Cold stores, archives and data halls need sprinklers, but water let out by mistake does as much harm as a small fire. Their owners need a double interlock preaction valve system for a 3 inch riser. It keeps the sprinkler pipes dry and under air. It admits water only when a heat detector has signalled and a sprinkler has opened. Either event alone gives only an alarm.

The station stands in a heated room at 4 to 50 °C. A caretaker must be able to read its pressures, test the alarm without flooding the pipes, release the water by hand if power and air have failed, and reset it without taking the valves apart. Leaks must show. A local alarm must sound outdoors without electricity. The wall behind the riser has its inner face 520 mm from the riser's centreline and is 120 mm thick.

The maker is a fire-protection valve firm. It has casting, machining, sheet metal, welding, tube, rubber, plastics and finishing work in house or nearby, and the usual suppliers of forgings, pressings, fittings and approved instruments.

| Item | Target or limit |
|---|---|
| Volume | 600 systems a year |
| Riser joints | 3 inch grooved: 88.9 mm pipe, 84.9 mm groove, 15.9 mm from the end, 7.9 mm wide |
| Site connections | drains 1-1/4 NPT, air 1/2 NPT, release circuit 24 V DC |
| Water supply | 1.4 to 12.1 bar |
| Proof test of the riser valve bodies | 24 bar |
| Air in the sprinkler pipes | 2.5 bar |
| Air interlock, at any supply pressure | shut at 1.7 bar and above; starts to open by 0.7 bar |
| After release | stays open if the detector resets or power fails, from 1.4 bar in the riser |
| Pressure loss at 1,300 L/min, without shut-off valves | 0.3 bar at most |
| Hand release | 100 N at most |
| Length of the release valving in the riser | 600 mm at most |
| Lower pipe end to header centreline | 1.8 m at most |

# The design

**What has to stay shut, and against what**

The station waits for years and then has to work once. Three states set the loads. Waiting, it has up to 12.1 bar of water below and 2.5 bar of air above. Released, it has water everywhere, including the air trim. Half drained, one side of a closure can be full while the other is empty. The supply may also be as low as 1.4 bar, less than the air pressure.

**A diaphragm held by the water it holds back**

A latched clapper is the first candidate. Over a 77.9 mm bore the water lifts it with 1.21 MPa x 4,766 mm² = 5.8 kN. Its latch, opposite the hinge, carries about half of that, must let go after years at rest, and is often reset through an opened body. I choose a diaphragm on a weir. Supply water fills a chamber behind it and presses on the whole 184 mm face, while the supply below reaches only half. The valve opens when the chamber is drained and resets when it is refilled.

The diaphragm is 3 mm EPDM round woven nylon, with no hole through its sealing face. A 116 mm stainless plate on its back lies over the weir and a ring ledge, and bridges the openings between them. The ledge stands on four spokes, so water passes on both sides of it. The stroke is 33 mm. The gap over the weir is then about 5,000 mm², slightly more than the pipe's bore. The cover mirrors the dish, so the web turns over without a fold.

**Why the air gets its own valve**

One valve could hold both water and air. At 1.4 bar supply, though, the diaphragm would see 1.4 bar under one half and 2.5 bar under the other. That averages 1.95 bar against 1.4 bar in the chamber, and it lifts. So a separate riser check holds the air. Its rubber-faced clapper floats in slotted eyes and lies flat on a bronze seat. The space between the two valves drains into an open funnel, where a leak from either one shows. The bodies are 324 and 212.6 mm long, 536.6 mm together.

**Two keys in one drain line**

The panel could combine both signals and drive one solenoid, but then one wiring fault fills the sprinkler pipes with water. I put two valves in series in the chamber's drain: a 24 V solenoid valve for the detector and an air-held actuator for the sprinkler.

The actuator's diaphragm has a mean diameter of 60 mm (2,827 mm²) over a seat of 15 mm mean diameter (177 mm²). Its spring gives 213 N: 26.6 N/mm x 8 mm. At 12.1 bar of water it opens at (213 + 214) / 2,827 = 0.151 MPa, or 1.5 bar of air. At 1.4 bar of water it opens at 0.84 bar. The low air switch warns at 2.1 bar, before either.

The chamber fills through a 3.2 mm orifice (8 mm²) and drains through the solenoid's 8 mm passage (50 mm²) and then the gap round the stud's head in the actuator's nozzle (46 mm²), which together act like 34 mm². With both keys open, chamber pressure falls to about 8² / (8² + 34²), or 5% of supply. Air is made up through a 2.4 mm orifice, so the supply cannot hide an open sprinkler.

**Staying open once released**

Water that fills the sprinkler pipes also reaches the top of the actuator and shuts it again. The solenoid shuts if power fails. Either would refill the chamber during a fire. A fail-safe valve therefore drains the chamber separately and is held open by water from the main valve's outlet. Against a full chamber it needs at most (243 + 33) N / 2,827 mm² = 0.98 bar. It shares its body and cover castings with the actuator.

**A hand pull that bypasses both keys**

A ball valve drains the chamber directly. Its lever sits behind a door held by a 3.5 mm acrylic rod, which breaks when the door is pulled and shows that it has been used. The grip is about 56 mm from the stem, as far as the box allows.

**An alarm through the wall**

Outlet water trips a pressure switch and runs a water motor. A 5 mm jet turns a vaned wheel indoors, and a 292 mm shaft through the wall swings a striker inside a steel gong. A test valve feeds the same line from the supply.

**Making 600 a year**

- Main bodies, cover, couplings and header tee are sand cast in ductile iron. This needs draft, one parting plane, core prints and stock on machined faces. The main valve's body is lined with epoxy, seat included.
- Pilot bodies are sand cast in brass and turned, with a hexagon foot for the wrench.
- Diaphragms and coupling gaskets are compression moulded; flat gaskets and facings are die cut.
- Seats, pistons, studs and orifices are turned from bar or tube. Pipe threads and screwed-in seats get a relief behind the thread.
- Flat plates, clapper, box, door and lever are laser cut, then bent where needed. These need no press tools, but holes must keep clear of bends.
- The wheel is injection moulded, with draft on its vanes.
- Main pipes are sawn and grooved. The right header is too long for our lathe, so a grooved stub is welded on.

Pipe fittings, small valves, butterfly valves, gauges, switches, solenoid, sprinklers, detector and panel are bought to standard threads or as approved units.

**Order of assembly**

1. Lay the diaphragm in the main body and bolt on the cover. Press in the check's seat, then fit clapper, spring, pin, plug and cover.
2. Build the actuator, fail-safe valve, hand station and water motor on the bench.
3. Stack the riser from the supply pipe upward, closing each of the eight couplings over its gasket.
4. Screw on the trim, closing each loop at a union.
5. Add the funnel, gong, panel, conduits and wiring. Test each key alone, then both.

**Check against the brief**

The changes called for below are not yet in the model: it still has the 66 mm check seat with its clapper, chamber and cover opening to match, the present passages round the ledge, the sharp roots of its spokes, the gong's present drain, and the solenoid close to the check's cover.

| Target | Verdict |
|---|---|
| 600 a year | Processes suit it; not costed |
| Riser joints and site connections | Met: 88.9 / 84.9 mm grooved ends at all eight couplings and at the lowest pipe end, 1-1/4 and 1/2 NPT, 24 V. The headers' outer ends are left plain for the site to join, but the lowest end is a riser joint too, and a plain one would not take its coupling |
| Water supply 1.4 to 12.1 bar | To be tested. Cover bolts carry 32.2 kN / 4 / 157 mm² = 51 MPa |
| 24 bar proof | To be tested |
| Air in the pipes, 2.5 bar | Met: regulated, with relief at 3.1 bar |
| Air interlock | Not shown yet: calculated to open at 1.5 bar at most, and at 213 N / 2,827 mm² = 0.075 MPa, or 0.75 bar, with no water under its seat. That is only 0.05 bar inside the lower limit, without the tolerances of spring and diaphragm. Both points must be measured |
| Stays open from 1.4 bar | Met by calculation: needs 0.98 bar |
| Loss of 0.3 bar | Missed: estimated at 0.4 bar; needs a flow test. Before release the check's 66 mm seat must grow toward the pipe's 77.9 mm, and its clapper, chamber and cover opening with it. Still to be worked out are the seat ring's way in, as the present 76 mm ring only just passes the 77.9 mm outlet, and the larger clapper's swing. The passages round the ledge must grow too if the test still shows over 0.3 bar |
| Hand release, 100 N | To be tested: 4.5 N m / 0.056 m = 80 N if the ball valve is that stiff. The rod breaks first, at an estimated 2 x 4.2 mm³ x 110 MPa / 26 mm = 36 N |
| 600 mm valving | Met: 536.6 mm |
| 1.8 m to header | Met: 1,588 mm with a 550 mm riser pipe |
| Wall | Met: panel back at 519 mm, with the mains gland in its side, as a 10 mm gland in the back would stand 9 mm into the wall; gong plate's boss starts at 650 mm, clear of the outer face at 640 mm |
| Room at 4 to 50 °C | Not shown: the makers' temperature ratings for panel, battery, solenoid and switches are still needed |
| Reading, alarm test and reset | Provided for: gauges for supply, chamber and air, a swing check that keeps test water out of the riser, and a reset by valves and drains with all covers on. To be tried on the first system |

**Weak spots**

- The ring ledge and its spokes cost flow, but without the ledge the plate would rest on the weir alone and overhang it by about 50 mm on each side.
- With the chamber full and the body empty, the spokes are estimated at about 100 MPa against 310 MPa yield, with higher peaks in sharp corners. Before release the spokes' roots must be rounded and the peaks worked out, also for the 24 bar proof.
- The actuator's opening point depends on how its diaphragm really shares the load. This stays open until the spring has been matched to the measured point.
- Above about 9 bar the gong's jet is estimated to bring more water than its drain carries freely, so the wheel runs wet and slower. If the gong is then too weak in a test at 12.1 bar, the drain must be wider.
- The solenoid stands close to the check's cover. The cover comes off, but the clapper has little room to pass. The larger clapper of a wider seat needs the solenoid moved outward.

design.py (build123d, millimetres) builds the pieces and their assembly, and ends with product, the parts list, where each made piece names the folder of its shop programs. Its other words: bodies: what moves as one, the first standing still; joins: how the copies of a body hold; joints: a tree, each at 0 in the pose drawn; stops: copies that meet at the end of a range; springs: their two ends; cables: drawn only; order: each copy with the way it comes from, and how far; show: about six seconds of the product at work; stands: false if it is held, hung or bolted down; mounted: what a wall, door or bench holds; slings: cloth or cord fast to two bodies; part_of: the larger machine; yearly: how many are made in a year; spec: the ratings, loads, sizes and flows of such a product. Part 1 of 4:

FILE: design.py
"""Double interlock preaction valve system, 3 inch, with electric/pneumatic release trim."""
from collections import defaultdict, namedtuple
from contextlib import contextmanager
from math import acos, atan2, cos, degrees, floor, hypot, radians, sin, tan

from build123d import *

X, Y, Z = Vector(1, 0, 0), Vector(0, 1, 0), Vector(0, 0, 1)
CUT = Mode.SUBTRACT

# NPT pipe threads (ASME B1.20.1), class 150 fittings (B16.3), schedule 40 bores
# All are cut with a taper of 1:16, 0.8 pitch deep; e0 is the pitch diameter at the male tip, drill the tap drill, nose the taper tap's small end
# A thread is drawn plain: a tapped port and the end that enters it at the tap's nose, the others at the pipe's diameter
Size = namedtuple("Size", "dn inch d pitch deep reach band bore af e0 drill nose")
DN8 = Size("DN8", "1/4", 13.7, 1.411, 11, 20.5, 21, 9.2, 19, 12.13, 11.1, 12.7)
DN15 = Size("DN15", "1/2", 21.3, 1.814, 15, 28.5, 30, 15.8, 27, 19.26, 18.3, 20.1)
DN20 = Size("DN20", "3/4", 26.7, 1.814, 16, 33, 37, 20.9, 32, 24.58, 23.4, 25.4)
DN25 = Size("DN25", "1", 33.4, 2.209, 18, 38, 45, 26.6, 41, 30.83, 29.4, 31.9)
DN32 = Size("DN32", "1-1/4", 42.2, 2.209, 19, 44.5, 55, 35, 50, 39.55, 38.1, 40.6)
SPARE = 3  # thread that stays free in a made-up joint
CLOSE = {"DN8": 22.2, "DN15": 28.6, "DN20": 34.9, "DN25": 38.1, "DN32": 41.3}  # close nipples (ASTM A733)
NIPPLE_STEP = 6.35  # the others are ordered by the quarter inch, so that each end goes in five turns or more
METRIC = {5: (0.8, 8, 3.5, 4.7), 6: (1, 10, 4, 5.2), 8: (1.25, 13, 5.3, 6.8),
          10: (1.5, 16, 6.4, 8.4), 16: (2, 24, 10, 14.8)}  # pitch, flats, head, nut
LOCKNUT = {5: 6.2, 6: 7}

# Riser: 3 inch grooved ends (AWWA C606)
PIPE_D, PIPE_BORE, GROOVE_D, GASKET_SEAT, GROOVE_W, END_L, BARREL_D = 88.9, 77.9, 84.9, 15.9, 7.9, 27, 95
SUPPLY_L, BUTTERFLY_L, VALVE_L, CHECK_L, RISER_L, TEE_REACH = 201, 96.4, 324, 212.6, 550, 108
LEFT_L, RIGHT_L, SPRINKLER_X, OUTLET_H, TAP_Z, TAP_D = 816, 1215, 558, 70, 91, 22
SADDLE_HOLE = 38  # as a 3 x 1/2 inch mechanical tee asks, for its locating collar
CROTCH_R, NECK_W, NECK_L, NECK_DEEP = 22, 10, 14, 4  # the tee's blend; the track bolt's oval neck
STUB_L = 45  # the right header is too long for the lathe, so its grooved end is welded on
COUPLING_R, COUPLING_W, COUPLING_BOLT_X, EAR_T, SPLIT, POCKET_R, KEY_R = 56.5, 45, 71, 20, 1, 50.7, GROOVE_D / 2
GASKET_W, GASKET_BITE, GASKET_LEG, GASKET_BACK = 30, 0.8, 2.8, 2.4

# Deluge valve
FACE_Y, FLANGE_R, FLANGE_T, BOLT_PITCH, LOBE_R = -46, 115, 21, 168, 22
DISH_R, DISH_DEEP, DISH_SLOPE, BOWL_WALL, WEIR_T, OPENING_R, OPENING_EDGE, STROKE = 92, 18, 30, 8, 16, 53, 2, 33
FLOOR_R = DISH_R - DISH_DEEP / tan(radians(DISH_SLOPE))
BOWL_R, BOWL_SIDE, BOWL_DEEP, BOWL_CORNER, LEDGE_R, LEDGE_T, SPOKE_D, SPOKE_ANGLE = 87, 24, 80, 12, 62, 10, 14, 30
RUBBER_T, RUBBER_GAP, PLATE_D, PLATE_T, BEAD_W, BITE = 3, 2.5, 116, 5, 5, 0.4
PLY_T, PLY_BORE, SQUEEZE, SNUG = 0.5, 18, 0.15, 0.3
PLATE_Z = RUBBER_GAP - DISH_DEEP  # the plate is bedded 0.5 in the rubber
CEILING = PLATE_Z + PLATE_T + STROKE - RUBBER_GAP
COVER_T, DOME_R, DOME_H, HUB_D, HUB_H, SPOT_D, SPOT_H, PAD_Y, LUG_X = 16, 86, 38, 46, 47, 32, 14.5, 103, 76
SIDE_X, BACK_Y, SUPPLY_PORT, SENSE_PORT, ALARM_PORT, DRAIN_PORT = 58, 62, -100, 106, 70, -82

# Riser check
BULGE_R, CHAMBER_R, SEAT_D, SEAT_BORE, SEAT_Z, SEAT_H, SEAT_SUNK = 59, 51, 76, 66, 68, 14, 8
WINDOW_Z, WINDOW_D, LID_X, LID_R, LID_PITCH, LID_LOBE, LID_T, LID_FLANGE = 110, 94, 79, 62, 92, 13, 10, 15
CHECK_DRAIN_X, CHECK_DRAIN_Z, GASKET_T, GASKET_GAP = -76, 100, 2, 1.7
PIN_X, PIN_Z, PIN_D, PIN_L, PIN_END, PIN_BOSS, PIN_GAP = 52, 90, 8, 80, -36, 56, 23.4
CLAPPER_D, CLAPPER_T, CLAPPER_W, CLAPPER_EAR, CLAPPER_EYE, CLAPPER_SLOT, CLAPPER_OPEN = 82, 4, 44, 9, 8.5, 10.5, 82.6
RETAINER_D, RETAINER_T, RETAINER_BEAD, RETAINER_NECK, SEAT_TIGHT = 54, 2.5, 20, 12, 0.09
CLAPPER_Z, RETAINER_L = SEAT_Z + RUBBER_T - BITE, CLAPPER_T + LOCKNUT[6] + 1.5
COIL_WIRE, COIL_R, COIL_TURNS, COIL_PITCH, COIL_LEG, COIL_UP = 1.2, 5.5, 7, 1.4, 32, 45

# Actuator and fail-safe valve share their castings
PILOT_D, PILOT_T, PILOT_H, PILOT_CONE, PILOT_AF, PILOT_BOLT_R, PILOT_BOLTS = 127, 8, 62, 42, 32, 56, 8
OUTLET_X, OUTLET_Z, CAP_T, CAP_H = 47, -24, 7, 25
RECESS_R, RECESS_DEEP, CAP_DEEP, WELL_D, WELL_DEEP, WEB_T, PILOT_STROKE = 38, 6, 4.5, 38, 30, 7, 3
PISTON_D, PISTON_H, PISTON_T, PISTON_BORE, PISTON_HOLE, SKIRT_D, SPIGOT_D, SPRING_D = 44, 9.5, 6, 31.5, 5.2, 35, 14, 30
FOLD_DEEP, FOLD_SIDE, FOLD_R = 2.5, 5, 5  # the pilot diaphragm's convolution
ORING_CORD, GLAND_D, GLAND_DEEP, PISTON_WASHER, TIP_AF, TIP_HEAD, TIP_NECK = 1.5, 7.4, 1.8, 1.5, 10, 3, 7
NOZZLE_M, NOZZLE_PITCH, NOZZLE_RELIEF, NOZZLE_AF, NOZZLE_HEX, NOZZLE_LIP, NOZZLE_BORE, POPPET_BORE = 18, 1, 1.5, 19, 6, 17, 13, 12
POPPET_D, POPPET_NECK, POPPET_T, SLEEVE_D, COLLAR_D, COLLAR_T, SLOT, VENT_X, LIP_EDGE = 16, 6.5, 3, 7.5, 10, 1.5, 1, 22, 0.4
ACTUATOR_WIRE, FAILSAFE_WIRE = 3.6, 2.5
SPRING_L = WELL_DEEP - PISTON_T
POPPET_L = WELL_DEEP + WEB_T + GASKET_GAP - PISTON_T
SLEEVE_L, NOZZLE_H = POPPET_L - GASKET_GAP, SPRING_L - GASKET_T + BITE
SHANK_L, SHANK_THREAD = PISTON_T + GASKET_GAP + 9, 8.5  # through piston, washer and nut

# Manual station, about its ball valve
SHEET, DOOR_GAP, BOX_W, BOX_LOW, BOX_TOP, BOX_BACK, DOOR_Y, DOOR_TOP, DOOR_SIDE, DOOR_TAIL = 1.2, 0.6, 80, -32, 58.5, 44.2, -28, 71, 26, 5.5
BOX_FRONT, PIVOT_Y, PIVOT_Z, PIVOT_HOLE, PIPE_HOLE, DOOR_OPEN = -26.3, -17.8, -23.5, 3.3, 23, 95
ROD_Y, ROD_Z, ROD_D, GROMMET_HOLE, GROMMET_BORE, GROMMET_D, GROMMET_T = -13.3, 61.5, 3.5, 5, 3, 8, 1.5
CATCH_W, CATCH_Y, CATCH_TOP, ROOF_Y = 30, -15.4, 66, -2
LEVER_X, LEVER_T, LEVER_R, GRIP_Y, GRIP_Z, GRIP_W, GRIP_L = 25, 4, 9, -26, 50.5, 12, 64
BALL_L, BALL_D, BALL_STEM, BALL_FLATS, PAD_H, PAD_PITCH = 60, 22, 8, 6, 23, 18

# Small trim
ORIFICE_D, ORIFICE_L, VENT_D, VENT_L, VENT_AF = 3.2, 30, 2.4, 16, 16
AIR_ORIFICE_D, AIR_HEX_L, AIR_BORE = 2.4, 8.5, 6
DRIP_L, DRIP_NOSE, DRIP_BORE, DRIP_SEAT, DRIP_HOLE, DRIP_LIFT, PLUNGER_D, PLUNGER_L = 42, 70, 14, 38, 48, 4, 5, 48
DRIP_OUTLET, DRIP_FLOOR, DRIP_WIRE, DRIP_COIL = 9, 52, 0.6, 8
DRIP_SPRING_L = DRIP_FLOOR - DRIP_SEAT + DRIP_LIFT
FUNNEL_D, FUNNEL_RIM, FUNNEL_STEP_D, FUNNEL_H, SPOUT_D, SPOUT_H = 120, 12, 98, 82, 62, 14
BRACKET_D, BRACKET_R, BRACKET_BEND, BRACKET_DROP, BRACKET_WRAP, CONNECTOR_L, CONNECTOR_AF, CONNECTOR_D = 10, 56, 15, 42, 300, 26, 22, 20
TUBE, VENT_TUBE, CONDUIT = (12.7, 0.9), (6.35, 0.8), (18, 1)  # outside, wall; the conduit is stock tube for 1/2 inch EMT (17.9)
SOCKET = 14  # how far a tube enters its connector

# Water motor gong; y runs along its shaft
MOTOR_D, MOTOR_FRONT, MOTOR_BACK, MOTOR_HUB, MOTOR_BORE, MOTOR_FLOOR, MOTOR_BOLT_R, MOTOR_BOLTS = 121, -24, 27, 62, 96, 20, 54, 6
JET_X, SPENT_X, MOTOR_FOOT, JET_D, MOTOR_COVER_T = -32, 29, -78, 5, 5
WHEEL_D, WHEEL_T, VANES, VANE_H, VANE_L, WHEEL_HUB = 88, 3, 12, 26, 22, 14
SHAFT_D, GONG_SPAN, END_PLAY, CROSS_PIN_D, CROSS_PIN_L, WHEEL_PIN_Z = 7.9, 267, 1.5, 3, 14, 8
BUSH_BORE, BUSH_D, BUSH_L, BUSH_RIM, BUSH_FLANGE = 8, 12, 12, 16, 2
BACK_R, BACK_T, BACK_BOSS, GONG_DROP, POST_H, GONG_R, GONG_DEEP, GONG_T, GONG_CORNER = 97, 7, 16, 60, 44, 106, 46, 2, 10
WALL_PLATE_D = 102
ARM_T, ARM_W, ARM_L, WEIGHT_R, HAMMER_T, HAMMER_L, HAMMER_R, SHOULDER_D = 8, 18, 22, 17, 6, 16, 9, 8
WHEEL_Y, ARM_Y = MOTOR_FLOOR - BUSH_FLANGE - END_PLAY, GONG_SPAN + BACK_BOSS + BUSH_FLANGE + END_PLAY
SHAFT_L = ARM_Y + ARM_T - WHEEL_Y + WHEEL_HUB

# Bought units
GEAR_Y, FLAG_Y, WORM_Y, WORM_Z, HANDWHEEL_X, HANDWHEEL_D, WORM_RATIO = -112, -168, -138, 42, 120, 92, 24
GAUGE_D, GAUGE_T, GAUGE_H, COIL_Z, PLUNGER_LIFT = 95, 28, 73, 60, 8
PANEL_W, PANEL_H, PANEL_T, PANEL_DOOR, KNOCKOUT_X, KNOCKOUT_Y, KNOCKOUT_Z = 364, 465, 109, 18, 61, 80, 424
STRIP, DISPLAY, LOCK = (95, 156), (253, 323), (318, 233)
TERMINAL_Z, GLAND_Z, MAINS_X, SWITCH_EXITS, CABLE_D, MAINS_D, WIRE_D = 400, (395, 375), 390, [(-66, 22, 50), (-28, 10, 20)], 5, 8, 2.4

# Where the trim runs
VALVE_Z = SUPPLY_L + BUTTERFLY_L + VALVE_L / 2
CHECK_Z = VALVE_Z + VALVE_L / 2
HEADER_Z = CHECK_Z + CHECK_L + RISER_L + BUTTERFLY_L + TEE_REACH
FRONT, REAR, LEFT, RIGHT, CROSS_Z, AIR_Z, AIR_FRONT, AIR_REAR = -145, 170, -206, 202, 645, 888, -62, 130
SENSE_X, SENSE_SLOPE, TEST_X, DRIP_X, FUNNEL_X, GONG_LINE_Z, DEVICE_Z, BYPASS_Z = 143, 60, -225, 75, 178, 626, 166, 92
STATION_Y, STATION_Z, STATION_DRAIN_Z = -207, 515.5, 410
PANEL_X, PANEL_Y, CONDUIT_Y, CONDUIT_Z, CONDUIT_BEND = 403, 410, -270, 1508, 100


# ---------------------------------------------------------------- features

def along(way, at=(0, 0, 0)):
    return Plane(origin=at, z_dir=way)


def spun(points, on=Plane.XY, mode=Mode.ADD, arc=360):
    """Revolves (radius, height) points about the plane's normal; a third number rounds that corner."""
    with BuildPart() as part:
        with BuildSketch(Plane.XZ) as section:
            Polygon(*[p[:2] for p in points], align=None)
            for r, z, corner in (p for p in points if len(p) > 2):
                fillet(section.vertices().sort_by_distance((r, z, 0))[0], corner)
        revolve(axis=Axis.Z, revolution_arc=arc)
    add(on.location * part.part, mode=mode)


def rod(d, low, high, on=Plane.XY, mode=Mode.ADD, draft=0):
    """A round boss that narrows from low to high."""
    spun([(0, low), (d / 2, low), (d / 2 - abs(high - low) * tan(radians(draft)), high), (0, high)], on, mode)


def capped(d, low, high, on=Plane.XY):
    """A round boss with a slightly pointed end, which leaves the sand sideways."""
    spun([(0, low), (d / 2, low), (d / 2, high), (0, high + d / 20)], on)


def bore(d, low, high, on=Plane.XY):
    rod(d, low, high, on, CUT)


def prism(shape, low, high, on=Plane.XY, mode=Mode.ADD, draft=0):
    extrude(on.offset(low).location * shape, high - low, taper=draft, mode=mode)


def hexagon(af, low, high, on=Plane.XY, mode=Mode.ADD, sides=6, draft=0):
    with BuildSketch() as flats:
        RegularPolygon(af / 2, sides, major_radius=False)
    prism(flats.sketch, low, high, on, mode, draft)


def block(x, y, z, mode=Mode.ADD, corner=0, draft=0):
    """A box between pairs of coordinates, its upright edges rounded."""
    with BuildSketch() as plan:
        with Locations((sum(x) / 2, sum(y) / 2)):
            Rectangle(x[1] - x[0], y[1] - y[0])
        if corner:
            fillet(plan.vertices(), corner)
    prism(plan.sketch, *z, mode=mode, draft=draft)


def tapped(size, on, deep):
    """A pipe-threaded port in the face `on`, drilled `deep`."""
    bore(size.nose, -size.deep - SPARE, 0, on)
    bore(size.drill, -deep, 0, on)


def nosed(size):
    """The size as it is drawn in a tapped port."""
    return size._replace(d=size.nose)


def link(r0, r1, to):
    """The outline round two circles, one at the origin."""
    turn, lean = atan2(to[1], to[0]), acos((r0 - r1) / hypot(*to))
    a, b = (Vector(cos(turn + s * lean), sin(turn + s * lean)) for s in (-1, 1))
    with BuildSketch() as outline:
        Polygon(a * r0, Vector(to) + a * r1, Vector(to) + b * r1, b * r0, align=None)
        Circle(r0)
        with Locations(to):
            Circle(r1)
    return outline.sketch


def corners(pitch):
    return [(x * pitch / 2, y * pitch / 2) for x, y in ((1, 1), (-1, 1), (-1, -1), (1, -1))]


def ring(r, count, start=0):
    return [(r * cos(radians(start + 360 * k / count)), r * sin(radians(start + 360 * k / count))) for k in range(count)]


def cushion(r, pitch, lobe):
    """A round flange with a lobe at each of four bolts."""
    with BuildSketch() as outline:
        for corner in corners(pitch):
            add(link(r, lobe, corner))
    return outline.sketch


def disc(d):
    with BuildSketch() as outline:
        Circle(d / 2)
    return outline.sketch


def roofed(outline, thick, on, mode=Mode.ADD):
    """A flange under the plane, whose back has draft both ways from x = 0."""
    wide = outline.bounding_box().max.X + 1
    thin = thick - wide * tan(radians(1.5))
    with BuildPart() as flange:
        with BuildSketch(Plane.XZ):
            Polygon((-wide, 0), (-wide, -thin), (0, -thick), (wide, -thin), (wide, 0), align=None)
        extrude(amount=wide, both=True)
        prism(outline, -thick, 0, mode=Mode.INTERSECT)
    add(on.location * flange.part, mode=mode)


def grooved(on):
    """Turns a standard grooved end on whatever lies over the plane."""
    r, g = PIPE_D / 2, GROOVE_D / 2
    spun([(r, 0), (BARREL_D, 0), (BARREL_D, END_L), (r, END_L), (r, GASKET_SEAT + GROOVE_W), (g, GASKET_SEAT + GROOVE_W),
          (g, GASKET_SEAT), (r, GASKET_SEAT)], on, CUT)


def make_flat(outline, thick, *holes):
    """A piece cut from sheet; each set of holes is (diameter, places)."""
    with BuildPart() as flat:
        with BuildSketch():
            add(outline)
            for d, places in holes:
                with Locations(*places):
                    Circle(d / 2, mode=CUT)
        extrude(amount=thick)
    return flat.part


def level(line, height):
    """A diaphragm's (radius, z) line of flats and slopes, at a height over its underside; a third number rounds that corner."""
    slopes = [0, *(atan2(b[1] - a[1], b[0] - a[0]) for a, b in zip(line, line[1:])), 0]
    return [(r - height * tan((a + b) / 2), z + height, *(c + height * (1 if a > b else -1) for c in corner))
            for (r, z, *corner), a, b in zip(line, slopes, slopes[1:])]


def layer(line, low, high, outline, *holes):
    """A diaphragm's section between two heights; each set of holes is (diameter, places)."""
    with BuildPart() as skin:
        spun(level(line, low) + level(line, high)[::-1])
        prism(outline, -2 * DISH_DEEP, DISH_DEEP, mode=Mode.INTERSECT)
        for d, places in holes:
            with Locations(*places):
                Hole(d / 2)
    return skin.part


def make_ply(line, thick, outline, holes):
    """Woven nylon in the middle of a diaphragm, which carries the pressure; the two rubber skins join through its centre."""
    return layer(line, (thick - PLY_T) / 2, (thick + PLY_T) / 2, outline, holes, (PLY_BORE, [(0, 0)]))


def make_washer(inside, outside, thick):
    return make_flat(disc(outside), thick, (inside, [(0, 0)]))


def make_tube(points, stock, radius):
    with BuildPart() as tube:
        with BuildLine() as path:
            FilletPolyline(*points, radius=radius) if len(points) > 2 else Line(*points)
        with BuildSketch(along(Vector(points[1]) - Vector(points[0]), points[0])):
            Circle(stock[0] / 2)
            Circle(stock[0] / 2 - stock[1], mode=CUT)
        sweep(path=path.wire())
    return tube.part


def channel(wide, legs, thick):
    """A U of sheet, its back on y = 0 and its legs toward -y, bent at one thickness."""
    with BuildSketch() as section:
        with Locations((0, -legs)):
            RectangleRounded(wide, 2 * legs, 2 * thick)
            RectangleRounded(wide - 2 * thick, 2 * legs - 2 * thick, thick, mode=CUT)
        split(bisect_by=along(Y, (0, -legs, 0)))
    return section.sketch


# ---------------------------------------------------------------- deluge valve

VALVE_FACE = Plane((0, FACE_Y, 0), X, -Y)
VALVE_BOLTS = corners(BOLT_PITCH)
VALVE_PORTS = [(DN15, along(-X, (-SIDE_X, 0, SUPPLY_PORT))), (DN15, along(X, (SIDE_X, 0, SENSE_PORT))),
               (DN20, along(Y, (0, BACK_Y, ALARM_PORT))), (DN32, along(Y, (0, BACK_Y, DRAIN_PORT)))]
PORT_DEEP = 36


def bowl(wall=0):
    """Behind the flange the barrel widens to nearly the whole diaphragm."""
    return [(BOWL_R + wall, -DISH_DEEP / 3), (BOWL_R + wall, -BOWL_SIDE - wall / 2, BOWL_CORNER + wall), (0, -BOWL_DEEP - 1.15 * wall)]


def valve_casting():
    """The body's outside, as the pattern leaves it."""
    end, r = VALVE_L / 2, BARREL_D / 2
    half = [(r, 110), (r + 3, 122), (r + 3, 130), (r, end - END_L), (r, end), (0, end)]
    with BuildPart() as body:
        spun([(x, -z) for x, z in reversed(half)] + half)
        roofed(cushion(FLANGE_R, BOLT_PITCH, LOBE_R), FLANGE_T, VALVE_FACE)
        spun([(0, 0), *bowl(BOWL_WALL)], VALVE_FACE)
        for size, face in VALVE_PORTS:
            rod(size.d + 20, -35, 0, face, draft=3)
    return body.part


def valve_waterway():
    """Bore and bowl, parted by the weir. A ledge on spokes carries the plate's rim, and water passes on both sides of it."""
    edge, top, under = 2 * OPENING_EDGE, OPENING_EDGE - DISH_DEEP, -DISH_DEEP - LEDGE_T
    with BuildPart() as seat:
        with BuildSketch():
            Polygon((-DISH_R, -FACE_Y), (-DISH_R, FACE_Y - OPENING_EDGE), (-FLOOR_R, FACE_Y - top), (FLOOR_R, FACE_Y - top),
                    (DISH_R, FACE_Y - OPENING_EDGE), (DISH_R, -FACE_Y), align=None)
        extrude(amount=WEIR_T / 2, both=True)
        chamfer([e for e in seat.edges().filter_by(Plane.XY) if e.center().Y < FACE_Y / 2], edge)
        spun([(OPENING_R + edge, top), (LEDGE_R - edge, top), (LEDGE_R, top - edge), (LEDGE_R, under, 4), (OPENING_R, under, 4), (OPENING_R, top - edge)], VALVE_FACE)
        for turn in (SPOKE_ANGLE, -SPOKE_ANGLE, 180 + SPOKE_ANGLE, 180 - SPOKE_ANGLE):
            root = VALVE_FACE.location * Rot(0, 0, turn) * Pos(0, (OPENING_R + LEDGE_R) / 2, under + LEDGE_T / 3) * Rot(DISH_SLOPE - 90, 0, 0)
            rod(SPOKE_D, 0, DISH_R - OPENING_R, Plane(root))
    with BuildPart() as way:
        rod(PIPE_BORE, -VALVE_L / 2, VALVE_L / 2)
        spun([(0, 0), (BOWL_R + edge, 0), *bowl()], VALVE_FACE)
        add(seat.part, mode=CUT)
    return way.part

def make_valve_body():
    """Lined all over with fused epoxy, the seat too."""
    with BuildPart() as body:
        add(valve_casting())
        split(bisect_by=VALVE_FACE, keep=Keep.BOTTOM)
        add(valve_waterway(), mode=CUT)
        spun([(0, 0), (DISH_R, 0), (FLOOR_R, -DISH_DEEP), (0, -DISH_DEEP)], VALVE_FACE, CUT)
        for x, z in VALVE_BOLTS:
            bore(16, -FLANGE_T, 0, along(-Y, (x, FACE_Y, z)))
        for size, face in VALVE_PORTS:
            tapped(size, face, PORT_DEEP)
        for way in (Z, -Z):
            grooved(along(way, way * -VALVE_L / 2))
    return body.part


# The dish's mirror image, so that the diaphragm turns over without a fold; the plate stops on the flat ring
CHAMBER = [(DISH_R, 0), (FLOOR_R, CEILING, 6), (FLOOR_R - 14, CEILING, 6), (15, CEILING + 6, 6), (0, CEILING + 6)]

def cover_casting():
    with BuildPart() as cover:
        prism(cushion(FLANGE_R, BOLT_PITCH, LOBE_R), 0, COVER_T, draft=2)
        with BuildSketch(Plane.XZ):
            with BuildLine():
                TangentArc((0, DOME_H), (DOME_R, COVER_T), tangent=(1, 0))
                Polyline((DOME_R, COVER_T), (0, COVER_T), (0, DOME_H))
            make_face()
        revolve(axis=Axis.Z)
        rod(HUB_D + 3, COVER_T, HUB_H, draft=3)
        with BuildPart() as rib:
            with BuildSketch(Plane.YZ):
                Polygon((-PAD_Y, COVER_T), (PAD_Y, COVER_T), (PAD_Y, 27), (20, HUB_H - 3), (-20, HUB_H - 3), (-PAD_Y, 27), align=None)
            extrude(amount=10, both=True)
            block((-4.5, 4.5), (-PAD_Y, PAD_Y), (COVER_T, HUB_H), Mode.INTERSECT, draft=2)
        for side in (-1, 1):
            block((-25, 25), (side * PAD_Y - 9, side * PAD_Y + 9), (COVER_T, 30), corner=3, draft=3)
            rod(36, COVER_T, 33, along(Z, (side * LUG_X, 0, 0)), draft=4)
    return cover.part


def make_valve_cover():
    with BuildPart() as cover:
        add(cover_casting())
        spun([(0, 0), *CHAMBER], mode=CUT)
        tapped(DN15, Plane.XY.offset(HUB_H), HUB_H)
        with Locations(*[(x, y, COVER_T) for x, y in VALVE_BOLTS]):
            CounterBoreHole(17.5 / 2, SPOT_D / 2, COVER_T - SPOT_H)
    return cover.part


DISH = [(0, -DISH_DEEP), (FLOOR_R, -DISH_DEEP), (DISH_R, 0), (2 * FLANGE_R, 0)]
VALVE_RIM = cushion(FLANGE_R, BOLT_PITCH, LOBE_R), (17.5, VALVE_BOLTS)


def make_diaphragm_ply():
    return make_ply(DISH, RUBBER_T, *VALVE_RIM)


def diaphragm_moulding():
    """One unpierced face from rim to rim, with a bead that lies along the weir."""
    with BuildPart() as diaphragm:
        add(layer(DISH, -BITE, 0, disc(2 * DISH_R + 2)))
        block((-FLANGE_R, FLANGE_R), (-BEAD_W / 2, BEAD_W / 2), (-2 * DISH_DEEP, RUBBER_T), Mode.INTERSECT)
        add(layer(DISH, 0, RUBBER_T, *VALVE_RIM))
    return diaphragm.part


def make_diaphragm():
    return diaphragm_moulding() - make_diaphragm_ply() - Pos(0, 0, PLATE_Z) * make_diaphragm_plate()


def make_diaphragm_plate():
    """Vulcanised onto the diaphragm's back; it lies on weir and ledge and bridges the two openings between them."""
    return make_flat(disc(PLATE_D), PLATE_T)


def make_stud(af, head, neck, rubber, d, length):
    """Its shoulder, at z = 0, is drawn up against metal, and its head then squeezes the rubber that lies round the neck."""
    under = (SQUEEZE - 1) * rubber
    with BuildPart() as stud:
        hexagon(af, under - head, under)
        rod(neck, under, 0)
        rod(d, 0, length)
    return stud.part


ACTUATOR_STUD = TIP_AF, TIP_HEAD, TIP_NECK, GASKET_T, 5, SHANK_L


# ---------------------------------------------------------------- riser check

LID_FACE = Plane((LID_X, 0, WINDOW_Z), Y, X)
LID_BOLTS = corners(LID_PITCH)
CHECK_DRAIN = along(-X, (CHECK_DRAIN_X, 0, CHECK_DRAIN_Z))
PIN_FACE = along(Y, (PIN_X, PIN_BOSS, PIN_Z))


def check_casting():
    r = BARREL_D / 2
    with BuildPart() as body:
        spun([(0, 0), (r, 0), (r, 34), (BULGE_R, 56), (BULGE_R, 154), (r, 178), (r, CHECK_L), (0, CHECK_L)])
        rod(WINDOW_D + 16, -LID_X, 0, LID_FACE)
        roofed(cushion(LID_R, LID_PITCH, LID_LOBE), LID_FLANGE, LID_FACE)
        rod(DN32.d + 20, -30, 0, CHECK_DRAIN, draft=3)
        for way in (Y, -Y):
            rod(33, 30, PIN_BOSS, along(way, (PIN_X, 0, PIN_Z)), draft=3)
    return body.part


def check_waterway():
    r, floor_z = PIPE_BORE / 2, SEAT_Z - SEAT_H + SEAT_SUNK
    with BuildPart() as way:
        spun([(0, 0), (r, 0), (r, 28), (SEAT_BORE / 2, 46), (SEAT_BORE / 2, floor_z), (CHAMBER_R - 4, floor_z), (CHAMBER_R, floor_z + 4),
              (CHAMBER_R, 152), (r, 176), (r, CHECK_L), (0, CHECK_L)])
        rod(WINDOW_D, -LID_X, 0, LID_FACE)
        for side in (Y, -Y):
            rod(20, PIN_BOSS, PIN_GAP, along(side, (PIN_X, 0, PIN_Z)), CUT, draft=2)
    return way.part


def make_check_body():
    with BuildPart() as body:
        add(check_casting())
        add(check_waterway(), mode=CUT)
        bore(SEAT_D, SEAT_Z - SEAT_H, SEAT_Z)
        tapped(DN32, CHECK_DRAIN, PORT_DEEP)
        tapped(DN8, PIN_FACE, 18)
        bore(PIN_D, PIN_END - PIN_BOSS, 0, PIN_FACE)
        for place in LID_BOLTS:
            bore(10, -LID_FLANGE, 0, along(X, LID_FACE.from_local_coords(place)))
        grooved(Plane.XY)
        grooved(along(-Z, (0, 0, CHECK_L)))
    return body.part


def make_check_cover():
    return make_flat(cushion(LID_R, LID_PITCH, LID_LOBE), LID_T, (11, LID_BOLTS))


def make_check_gasket():
    return make_flat(cushion(LID_R, LID_PITCH, LID_LOBE), GASKET_T, (11, LID_BOLTS), (WINDOW_D, [(0, 0)]))


def make_check_seat():
    """Pressed in on a knurled band; the plain band under it seals."""
    with BuildPart() as seat:
        r, inside = (SEAT_D + SEAT_TIGHT) / 2, SEAT_BORE / 2
        spun([(inside, 0), (r - 0.5, 0), (r, 1), (r, SEAT_H - 1), (r - 1, SEAT_H), (inside, SEAT_H)])
    return seat.part


def make_clapper():
    """Its eyes are slots, so that it floats on the pin and lies flat on the seat."""
    high = PIN_Z - CLAPPER_Z
    with BuildPart() as clapper:
        prism(channel(CLAPPER_W, high + CLAPPER_EAR, CLAPPER_T), -PIN_X - CLAPPER_EAR, CLAPPER_EAR - PIN_X, Plane((0, 0, 0), Y, -X))
        with BuildSketch(Plane.XZ):
            with Locations((PIN_X, 0)):
                SlotCenterToCenter(2 * high, 2 * CLAPPER_EAR, rotation=90)
            with Locations((PIN_X, high)):
                SlotOverall(CLAPPER_SLOT, CLAPPER_EYE, rotation=90, mode=CUT)
        extrude(amount=CLAPPER_W, both=True, mode=Mode.INTERSECT)
        tab = CLAPPER_W / 2 - 2 * CLAPPER_T
        block((0, PIN_X), (-tab, tab), (0, CLAPPER_T))
        rod(CLAPPER_D, 0, CLAPPER_T)
        bore(6.6, 0, CLAPPER_T)
    return clapper.part


def make_clapper_facing():
    return make_washer(RETAINER_NECK - SNUG, CLAPPER_D - 2, RUBBER_T)


def make_clapper_retainer():
    """Disc and stud in one, so that no hole passes the facing; the bead squeezes the rubber round the neck."""
    with BuildPart() as retainer:
        rod(RETAINER_D, -RUBBER_T - RETAINER_T, -RUBBER_T)
        rod(RETAINER_BEAD, -RUBBER_T, (SQUEEZE - 1) * RUBBER_T)
        rod(RETAINER_NECK, -RUBBER_T, 0)
        rod(6, 0, RETAINER_L)
    return retainer.part


def make_pin(d, length):
    with BuildPart() as pin:
        rod(d, 0, length)
        chamfer(pin.edges().filter_by(GeomType.CIRCLE), d / 16)
    return pin.part


def spring_legs():
    """Tip and root of each leg, with the coil about z: one lies on the clapper, the other on the cover."""
    drop, reach = PIN_Z - CLAPPER_Z - CLAPPER_T - COIL_WIRE / 2, LID_X + GASKET_GAP - PIN_X - COIL_WIRE / 2
    start, end = atan2(drop, COIL_LEG) - atan2(COIL_R, (COIL_LEG ** 2 + drop ** 2 - COIL_R ** 2) ** 0.5), radians(COIL_UP)
    half = COIL_PITCH * (COIL_TURNS + degrees(end - start) / 360) / 2
    first, last = (Vector(COIL_R * sin(a), -COIL_R * cos(a), z) for a, z in ((start, -half), (end, half)))
    return [(Vector(-COIL_LEG, -drop, -half), first), (last + Vector(1, tan(end)) * (reach - last.X), last)]


def make_clapper_spring():
    legs = spring_legs()
    half = legs[1][1].Z + COIL_WIRE / 2 + 0.05
    with BuildPart() as spring:
        rod(2 * COIL_R + COIL_WIRE + 0.1, -half, half)
        for tip, root in legs:
            rod(COIL_WIRE, 0, (tip - root).length, along(tip - root, root))
        bore(2 * COIL_R - COIL_WIRE - 0.1, -half, half)
    return spring.part


# ---------------------------------------------------------------- actuator and fail-safe valve

PILOT_HOLES = ring(PILOT_BOLT_R, PILOT_BOLTS, 180 / PILOT_BOLTS)
PILOT_INLET, PILOT_OUTLET = along(-Z, (0, 0, -PILOT_H)), along(X, (OUTLET_X, 0, OUTLET_Z))


def pilot_casting():
    with BuildPart() as body:
        spun([(0, 0), (PILOT_D / 2, 0), (PILOT_D / 2 - 0.2, -PILOT_T), (PILOT_CONE + 2, -PILOT_T), (PILOT_CONE - 2, -PILOT_T - 4), (19.5, -48), (0, -48)])
        hexagon(PILOT_AF, -48, -PILOT_H, draft=2)
        wide = DN15.band / 2
        with BuildPart():
            with BuildSketch(Plane.YZ):
                with Locations((0, OUTLET_Z)):
                    Circle(wide)
                Polygon((-wide, OUTLET_Z), (wide, OUTLET_Z), (wide + 0.6, -PILOT_T), (-wide - 0.6, -PILOT_T), align=None)
            extrude(amount=OUTLET_X + 2)
            split(bisect_by=along(Vector(-1, 0, 0.03), (OUTLET_X - 0.4, 0, OUTLET_Z)))
    return body.part


def make_pilot_body():
    with BuildPart() as body:
        add(pilot_casting())
        spun([(0, 0), (RECESS_R, 0), (RECESS_R - RECESS_DEEP, -RECESS_DEEP), (0, -RECESS_DEEP)], mode=CUT)
        bore(WELL_D, -WELL_DEEP, 0)
        bore(NOZZLE_M, -PILOT_H, 0)
        tapped(DN15, PILOT_INLET, PILOT_H - WELL_DEEP - WEB_T)
        tapped(DN15, PILOT_OUTLET, 22)
        bore(11, 10 - OUTLET_X, 0, PILOT_OUTLET)
        bore(3, OUTLET_Z, 0, along(Z, (VENT_X, 0, 0)))  # drains the room under the diaphragm
        for x, y in PILOT_HOLES:
            bore(6.6, -PILOT_T, 0, along(Z, (x, y, 0)))
    return body.part


def cap_casting():
    with BuildPart() as cap:
        spun([(0, 0), (PILOT_D / 2, 0), (PILOT_D / 2 - 0.2, CAP_T), (PILOT_CONE + 2, CAP_T), (PILOT_CONE - 4, CAP_T + 4), (19.5, CAP_T + 6), (0, CAP_T + 6)])
        hexagon(PILOT_AF, CAP_T + 6, CAP_H, draft=2)
    return cap.part


def make_pilot_cover():
    with BuildPart() as cap:
        add(cap_casting())
        spun([(0, 0), (RECESS_R, 0), (RECESS_R - CAP_DEEP, CAP_DEEP), (0, CAP_DEEP)], mode=CUT)
        tapped(DN15, Plane.XY.offset(CAP_H), CAP_H)
        with Locations(*PILOT_HOLES):
            Hole(6.6 / 2)
    return cap.part


FOLD = [(SPIGOT_D / 2, 0), (PISTON_D / 2, 0, FOLD_R), (PISTON_D / 2 + FOLD_SIDE, -FOLD_DEEP, FOLD_R), (RECESS_R - FOLD_SIDE, -FOLD_DEEP, FOLD_R),
        (RECESS_R, 0, FOLD_R), (PILOT_D, 0)]
PILOT_RIM = disc(PILOT_D), (6.6, PILOT_HOLES)


def make_pilot_ply():
    return make_ply(FOLD, GASKET_T, *PILOT_RIM)


def make_pilot_diaphragm():
    """Moulded round its ply, with a convolution that gives the stroke."""
    return layer(FOLD, 0, GASKET_T, *PILOT_RIM) - make_pilot_ply()


def make_piston_washer():
    return make_washer(5.3, PISTON_D - 2, PISTON_WASHER)


def make_actuator_facing():
    return make_washer(TIP_NECK - SNUG, NOZZLE_LIP + 3, GASKET_T)


def make_poppet_facing():
    return make_washer(POPPET_NECK - SNUG, POPPET_D, GASKET_T)


def make_spring(wire, d=SPRING_D, fitted=SPRING_L):
    return make_washer(d - 2 * wire, d, fitted)


def make_piston(head):
    """It hangs in its diaphragm, and the skirt only holds the spring, 1.5 clear of the well; under pressure the head lands on the recess's floor."""
    skirt = SKIRT_D / 2
    with BuildPart() as piston:
        spun([(0, GASKET_GAP), (SPIGOT_D / 2, GASKET_GAP), (SPIGOT_D / 2, 0), (PISTON_D / 2 - 1, 0), (PISTON_D / 2, -1), (PISTON_D / 2, -head), (skirt, -head),
              (skirt, 0.8 - PISTON_H), (skirt - 0.8, -PISTON_H), (PISTON_BORE / 2, -PISTON_H), (PISTON_BORE / 2, -PISTON_T), (0, -PISTON_T)])
        bore(PISTON_HOLE, -PISTON_T, GASKET_GAP)
        bore(GLAND_D, GASKET_GAP - GLAND_DEEP, GASKET_GAP)  # for the O-ring that seals the shank
    return piston.part


def make_seat(inside, high):
    """Screws into the well's floor: tall for the actuator, short for the fail-safe poppet."""
    with BuildPart() as seat:
        rod(NOZZLE_M, -WEB_T, -NOZZLE_RELIEF)
        rod(NOZZLE_M - NOZZLE_RELIEF, -WEB_T, 0)
        hexagon(NOZZLE_AF, 0, NOZZLE_HEX)
        rod(NOZZLE_LIP, 0, high)
        bore(inside, -WEB_T, high)
    return seat.part


def make_actuator_seat():
    with BuildPart() as seat:
        add(make_seat(NOZZLE_BORE, NOZZLE_H))
        chamfer(seat.edges().group_by(Axis.Z)[-1], LIP_EDGE)
    return seat.part


def make_poppet_seat():
    return make_seat(POPPET_BORE, NOZZLE_HEX)


def make_poppet():
    with BuildPart() as poppet:
        rod(POPPET_D, -POPPET_T, 0)
        rod(POPPET_NECK, 0, GASKET_GAP)
        rod(5, GASKET_GAP, POPPET_L + SHANK_L)
        block((-POPPET_D, POPPET_D), (-SLOT / 2, SLOT / 2), (-POPPET_T, SLOT - POPPET_T), CUT)  # holds it while its nut is tightened
    return poppet.part


def make_poppet_sleeve():
    """The piston's nut draws it onto the poppet's neck, and its collar then clamps the facing."""
    with BuildPart() as sleeve:
        rod(COLLAR_D, 0, COLLAR_T)
        rod(SLEEVE_D, 0, SLEEVE_L)
        bore(PISTON_HOLE, 0, SLEEVE_L)
    return sleeve.part


# ---------------------------------------------------------------- manual station

DOOR_W = BOX_W + 2 * (SHEET + DOOR_GAP)
ROD_L, ROD_OUT = round(DOOR_W + 6), 95
DOOR_HOLES = (PIVOT_HOLE, PIVOT_Y, PIVOT_Z), (GROMMET_HOLE, ROD_Y, ROD_Z)
GRIP_ROOT = GRIP_Y + 2 * LEVER_T


def station_holes(holes):
    for d, y, z in holes:
        bore(d, -DOOR_W, DOOR_W, along(X, (0, y, z)))


def make_station_box():
    legs, bend = BOX_BACK - BOX_FRONT, 2 * SHEET
    with BuildPart() as box:
        prism(channel(BOX_W, legs, SHEET), BOX_LOW + bend, BOX_TOP - bend, Plane((0, BOX_BACK, 0)))
        fillet(box.edges().filter_by(Axis.X).group_by(Axis.Y)[0], 6)
        prism(channel(BOX_TOP - BOX_LOW, legs, SHEET), bend - BOX_W / 2, BOX_W / 2 - bend, Plane((0, BOX_BACK, (BOX_LOW + BOX_TOP) / 2), Z, -X))
        block((bend - BOX_W / 2, BOX_W / 2 - bend), (DOOR_Y, PIVOT_Y), (BOX_LOW, 0), CUT)  # room for the door's tail
        block((bend - BOX_W / 2, BOX_W / 2 - bend), (DOOR_Y, ROOF_Y), (0, BOX_TOP), CUT)  # room for fingers behind door and lever
        with BuildPart():  # a tongue round the pipe, bent up as the catch over which the rod snaps
            prism(channel(BOX_W, CATCH_TOP - BOX_TOP + SHEET, SHEET), -CATCH_W / 2, CATCH_W / 2, Plane((0, CATCH_Y - SHEET + BOX_W / 2, BOX_TOP - SHEET), Y, -X))
            split(bisect_by=along(-Y, (0, ROOF_Y, 0)))
        bore(PIPE_HOLE, BOX_LOW, BOX_TOP)
        for side in (-1, 1):
            bore(5.5, 0, BOX_BACK, along(Y, (0, 0, side * PAD_PITCH / 2)))
        station_holes(DOOR_HOLES[:1])
    return box.part


def make_station_door():
    """Its top stands over the box, and is the pull."""
    with BuildPart() as door:
        prism(channel(DOOR_W, DOOR_SIDE, SHEET), -DOOR_TOP, DOOR_TAIL - PIVOT_Z, Plane((0, DOOR_Y, 0), X, -Z))
        station_holes(DOOR_HOLES)
    return door.part


def make_break_rod():
    with BuildPart() as pin:
        rod(ROD_D, 0, ROD_L)
    return pin.part


def lever_outline():
    """The lever's upright, seen along the stem."""
    with BuildSketch() as outline:
        add(link(LEVER_R, GRIP_W / 2, (GRIP_ROOT + 8, GRIP_Z)))
        with Locations((GRIP_ROOT, GRIP_Z)):
            Rectangle(8, GRIP_W, align=(Align.MIN, Align.CENTER))
        with BuildSketch(mode=CUT):
            Circle(BALL_STEM / 2 + 0.2)
            Rectangle(BALL_FLATS + 0.4, BALL_STEM + 1, mode=Mode.INTERSECT)
    return outline.sketch


def make_station_lever():
    """The grip runs across the box's top front corner, as far from the stem as the box allows."""
    with BuildPart() as lever:
        prism(channel(2 * GRIP_L, 2 * GRIP_L, LEVER_T), -GRIP_W / 2, GRIP_W / 2, Plane((LEVER_T - GRIP_L, GRIP_Y, GRIP_Z), X, -Z))
        block((LEVER_T - GRIP_L, LEVER_T), (GRIP_Y, GRIP_ROOT), (0, BOX_TOP), Mode.INTERSECT)
        fillet(lever.edges().filter_by(Axis.Y).group_by(Axis.X)[0], 4)
        prism(lever_outline(), 0, LEVER_T, Plane.YZ)
    return lever.part


# ---------------------------------------------------------------- small trim

def stub(size, hex_af, hex_l):
    """A male pipe thread under z = 0, with its relief, and a hexagon over it."""
    rod(size.d, -size.deep - SPARE, -SPARE)
    rod(size.d - 1.6 * size.pitch, -SPARE, 0)
    hexagon(hex_af, 0, hex_l)

def make_restriction():
    with BuildPart() as part:
        stub(DN15, DN15.af, ORIFICE_L)
        tapped(DN15, Plane.XY.offset(ORIFICE_L), 23)
        bore(12, -DN15.deep - SPARE, 1)
        bore(ORIFICE_D, 0, ORIFICE_L)
    return part.part


def make_air_restrictor():
    """A hexagon nipple whose orifice makes up far less air than one open sprinkler lets out."""
    with BuildPart() as part:
        stub(DN8, VENT_AF, AIR_HEX_L / 2)
        bore(AIR_BORE, -DN8.deep - SPARE, 1)
        mirror(about=Plane.XY.offset(AIR_HEX_L / 2))
        bore(AIR_ORIFICE_D, 0, AIR_HEX_L)
    return part.part


def make_vent_fitting():
    with BuildPart() as part:
        stub(DN8, VENT_AF, VENT_L)
        bore(6.4, VENT_L - 10, VENT_L)
        bore(VENT_D, -DN8.deep - SPARE, VENT_L)
    return part.part

def make_funnel_connector():
    with BuildPart() as part:
        stub(DN15, CONNECTOR_AF, 8)
        rod(CONNECTOR_D, 8, CONNECTOR_L)
        bore(BRACKET_D + 0.1, CONNECTOR_L - SOCKET, CONNECTOR_L)
        bore(5, 0, CONNECTOR_D, along(X, (0, 0, CONNECTOR_L - SOCKET / 2)))
    return part.part


def make_drip_body():
    with BuildPart() as part:
        stub(DN15, DN15.af, DRIP_L)
        rod(20, DRIP_L, DRIP_NOSE)
        bore(DRIP_BORE, -DN15.deep - SPARE, DRIP_SEAT)
        bore(DRIP_OUTLET, 0, DRIP_FLOOR)
        bore(PLUNGER_D + 0.1, 0, DRIP_NOSE)
        bore(6, 0, DN15.af, along(X, (0, 0, DRIP_HOLE)))
    return part.part


def make_drip_plunger():
    """Flow drives the head onto its seat at about 0.5 bar; the spring, or a finger on the knob, opens it again."""
    with BuildPart() as part:
        rod(DRIP_BORE - 2, -5, 0)
        rod(PLUNGER_D, 0, PLUNGER_L)
    return part.part


FUNNEL_INSIDE = [(17.5, -FUNNEL_H), (18.5, 20 - FUNNEL_H), (SPOUT_D / 2 - 3, 22 - FUNNEL_H, 4), (FUNNEL_STEP_D / 2 - 5.5, -2 * FUNNEL_RIM, 10),
                 (FUNNEL_STEP_D / 2 - 4.5, -8, 3), (FUNNEL_D / 2 - 7, -6, 3), (FUNNEL_D / 2 - 6, 0)]


def funnel_casting():
    r, step, spout = FUNNEL_D / 2, FUNNEL_STEP_D / 2, SPOUT_D / 2
    with BuildPart() as funnel:
        spun([(r, 0), (r - 0.5, -FUNNEL_RIM), (step + 0.4, -FUNNEL_RIM, 2), (step, -2 * FUNNEL_RIM), (spout + 0.5, SPOUT_H - FUNNEL_H), (spout, -FUNNEL_H), *FUNNEL_INSIDE])
    return funnel.part


def make_funnel():
    with BuildPart() as funnel:
        add(funnel_casting())
        bore(DN32.nose, -FUNNEL_H, 22 - FUNNEL_H)
    return funnel.part


BRACKET_TURN = degrees(acos(BRACKET_BEND / (BRACKET_R + BRACKET_BEND)))
BRACKET_RUN = FUNNEL_X - DRIP_X - BRACKET_BEND * (1 + tan(radians(BRACKET_TURN)))


def make_funnel_bracket():
    with BuildPart() as bracket:
        with BuildLine(Plane.XZ) as drop:
            Line((0, 0), (0, BRACKET_BEND - BRACKET_DROP))
            JernArc((0, BRACKET_BEND - BRACKET_DROP), (0, -1), BRACKET_BEND, 90)
        with BuildLine(Plane.XY.offset(-BRACKET_DROP)) as hoop:
            run = Line((BRACKET_BEND, 0), (BRACKET_BEND + BRACKET_RUN, 0))
            turn = JernArc(run @ 1, run % 1, BRACKET_BEND, -BRACKET_TURN)
            JernArc(turn @ 1, turn % 1, BRACKET_R, BRACKET_WRAP)
        with BuildSketch():
            Circle(BRACKET_D / 2)
        sweep(path=Wire(drop.edges() + hoop.edges()))
    return bracket.part


# ---------------------------------------------------------------- pipes and couplings

def make_pipe(name):
    size, length, tips = (NIPPLES | CUT_PIPES)[name]
    with BuildPart() as pipe:
        add(make_washer(size.bore, size.d, length))
        for tip in tips:
            if tip.size != size:
                add(along(-tip.way, tip.at).location * make_washer(tip.size.d, size.d, min(size.deep, length / 2)), mode=CUT)
    return pipe.part


def make_bent(name):
    return make_tube(*TUBES[name])


def make_main(length, ends=1, tap=None, hole=TAP_D):
    """3 inch pipe, plain or grooved at z = 0 or at both ends, with an outlet hole toward +x."""
    with BuildPart() as pipe:
        add(make_washer(PIPE_BORE, PIPE_D, length))
        for on in (Plane.XY, along(-Z, (0, 0, length)))[:ends]:
            grooved(on)
        if tap:
            bore(hole, 0, PIPE_D, along(X, (0, 0, tap)))
    return pipe.part


def make_supply_pipe():
    return make_main(SUPPLY_L, ends=2, tap=SUPPLY_L - TAP_Z, hole=SADDLE_HOLE)


def make_riser_pipe():
    return make_main(RISER_L, ends=2)


def make_left_header():
    return make_main(LEFT_L, tap=SPRINKLER_X - TEE_REACH)


def make_right_header():
    return make_main(RIGHT_L - STUB_L, ends=0, tap=SPRINKLER_X - TEE_REACH - STUB_L)


def make_grooved_stub():
    return make_main(STUB_L)


TEE_ENDS = [along(way, way * -TEE_REACH) for way in (X, -X, Z)]


def tee_shape(d):
    """The run, and the branch under it, which sweeps into the run both ways."""
    sweep_r = PIPE_D / 2 + CROTCH_R
    with BuildPart() as tee:
        with BuildSketch(Plane.XY.offset(-sweep_r)):
            Circle(d / 2)
            split(bisect_by=Plane.YZ)
        revolve(axis=Axis((sweep_r, 0, -sweep_r), Y), revolution_arc=90)
        with BuildSketch(Plane.XZ):
            Rectangle(sweep_r, sweep_r, align=(Align.MIN, Align.MAX))
            with Locations((sweep_r, -sweep_r)):
                Circle(sweep_r, mode=CUT)
        extrude(amount=d / 2, both=True)
        mirror(about=Plane.YZ)
        with BuildSketch(Plane.YZ):
            Circle(d / 2)
            split(bisect_by=along(Y))
        extrude(amount=sweep_r, both=True)
        for end in TEE_ENDS:
            rod(d, 0, TEE_REACH - sweep_r, end)
    return tee.part


def make_header_tee():
    with BuildPart() as tee:
        add(tee_shape(PIPE_D))
        add(tee_shape(PIPE_BORE - 3), mode=CUT)
        for end in TEE_ENDS:
            grooved(end)
    return tee.part


POCKET = [(KEY_R, GASKET_SEAT + 1), (POCKET_R, GASKET_W / 2, 2), (POCKET_R, -GASKET_W / 2, 2), (KEY_R, -GASKET_SEAT - 1)]


def oval(play=0):
    with BuildSketch() as neck:
        SlotOverall(NECK_L + play, NECK_W + play)
    return neck.sketch


def coupling_casting():
    w = COUPLING_W / 2
    with BuildPart() as half:
        spun([(0, -w), (COUPLING_R - 6, -w), (COUPLING_R, 3 - w), (COUPLING_R, w - 3), (COUPLING_R - 6, w), (0, w)])
        for x in (-1, 1):
            prism(link(w - 1, 13, (x * (COUPLING_BOLT_X - KEY_R), 0)), SPLIT, SPLIT + EAR_T, Plane((x * KEY_R, 0, 0), X, Y), draft=3)
        with BuildSketch(Plane.YZ):  # draft on the side faces
            Polygon((SPLIT, -w), (2 * w + 15, 1.3 - w), (2 * w + 15, w - 1.3), (SPLIT, w), align=None)
        extrude(amount=2 * COUPLING_R, both=True, mode=Mode.INTERSECT)
        spun([(0, w), (KEY_R, w), *POCKET, (KEY_R, -w), (0, -w)], mode=CUT)
        for x in (-1, 1):  # oval pockets, in which the track bolts lock
            prism(oval(2), 0, NECK_DEEP + 1, Plane((x * COUPLING_BOLT_X, SPLIT + EAR_T, 0), X, -Y), CUT, 3)
    return half.part


def make_coupling_half():
    with BuildPart() as half:
        add(coupling_casting())
        for x in (-1, 1):
            bore(11, 0, COUPLING_R, along(Y, (x * COUPLING_BOLT_X, 0, 0)))
    return half.part


def make_coupling_gasket():
    """A channel, open toward the joint: each leg is squeezed onto a pipe end, and the pressure inside adds to it."""
    lip, back, w = PIPE_D / 2 - GASKET_BITE, POCKET_R + GASKET_BITE, GASKET_W / 2
    half = [(back, w, 2), (lip, w), (lip, w - GASKET_LEG), (back - GASKET_BACK, w - GASKET_LEG - 0.5, 2)]
    with BuildPart() as gasket:
        spun(half + [(r, -z, *corner) for r, z, *corner in reversed(half)])
    return gasket.part


# ---------------------------------------------------------------- water motor gong

MOTOR_HOLES = ring(MOTOR_BOLT_R, MOTOR_BOLTS, 90)
MOTOR_PORTS = [(DN20, along(-Z, (JET_X, 0, MOTOR_FOOT))), (DN25, along(-Z, (SPENT_X, 0, MOTOR_FOOT))), (DN20, along(Y, (0, MOTOR_HUB, 0)))]
BACK_PORT = along(-Y, (0, -BACK_BOSS, 0))
MOTOR_WELL = [(MOTOR_BORE / 2 + 0.5, MOTOR_FRONT), (MOTOR_BORE / 2 - 1, MOTOR_FLOOR, 2.5), (0, MOTOR_FLOOR)]


def motor_casting():
    r = MOTOR_D / 2
    with BuildPart() as housing:
        spun([(0, MOTOR_FRONT), (r - 0.6, MOTOR_FRONT), (r, 0), (r - 0.5, 14), (r - 9, MOTOR_BACK), (36, MOTOR_BACK + 1, 3), (34, 42, 3), (20, 44, 3), (19, MOTOR_HUB),
              (0, MOTOR_HUB)], along(Y))
        for size, face in MOTOR_PORTS[:2]:
            rod(size.d + 14, MOTOR_FOOT + 10, 0, face)
    return housing.part


def make_motor_housing():
    with BuildPart() as housing:
        add(motor_casting())
        spun([(0, MOTOR_FRONT), *MOTOR_WELL], along(Y), CUT)
        for (size, face), deep in zip(MOTOR_PORTS, (25, 27, 24)):
            tapped(size, face, deep)
        bore(JET_D, MOTOR_FOOT + 20, 0, MOTOR_PORTS[0][1])
        bore(24, MOTOR_FOOT + 15, 0, MOTOR_PORTS[1][1])
        bore(BUSH_D, 0, MOTOR_HUB, along(Y))
        for x, z in MOTOR_HOLES:
            bore(5, 0, 13, along(Y, (x, MOTOR_FRONT, z)))
            bore(4.2, 0, 16, along(Y, (x, MOTOR_FRONT, z)))
    return housing.part


def make_motor_cover():
    return make_flat(disc(MOTOR_D), MOTOR_COVER_T, (5.5, MOTOR_HOLES))


def make_motor_gasket():
    return make_flat(disc(MOTOR_D - 1), GASKET_T, (5.2, MOTOR_HOLES), (MOTOR_BORE, [(0, 0)]))


WHEEL_PIN = Rot(0, 0, 180 / VANES) * along(X, (0, 0, WHEEL_PIN_Z)).location  # between two vanes
ARM_PIN = along(Y, (0, 0, ARM_T / 2)).location
WHEEL_PLACE, ARM_PLACE = Plane((0, 0, WHEEL_HUB), X, -Z).location, Pos(0, 0, SHAFT_L - ARM_T)  # on the shaft


def wheel_moulding():
    with BuildPart() as wheel:
        rod(WHEEL_D, 0, WHEEL_T, draft=2)
        rod(WHEEL_HUB + 1, 0, WHEEL_HUB, draft=1)
        with BuildPart(mode=Mode.PRIVATE) as vane:
            block((WHEEL_D / 2 - 1 - VANE_L, WHEEL_D / 2 - 1), (-1.4, 1.4), (WHEEL_T, WHEEL_T + VANE_H), draft=1)
        with PolarLocations(0, VANES):
            add(vane.part)
        rod(SHAFT_D + 0.2, 0, WHEEL_HUB, mode=CUT, draft=-0.6)
    return wheel.part


def make_water_wheel():
    with BuildPart() as wheel:
        add(wheel_moulding())
        bore(CROSS_PIN_D, -WHEEL_HUB, WHEEL_HUB, Plane(WHEEL_PIN))
    return wheel.part
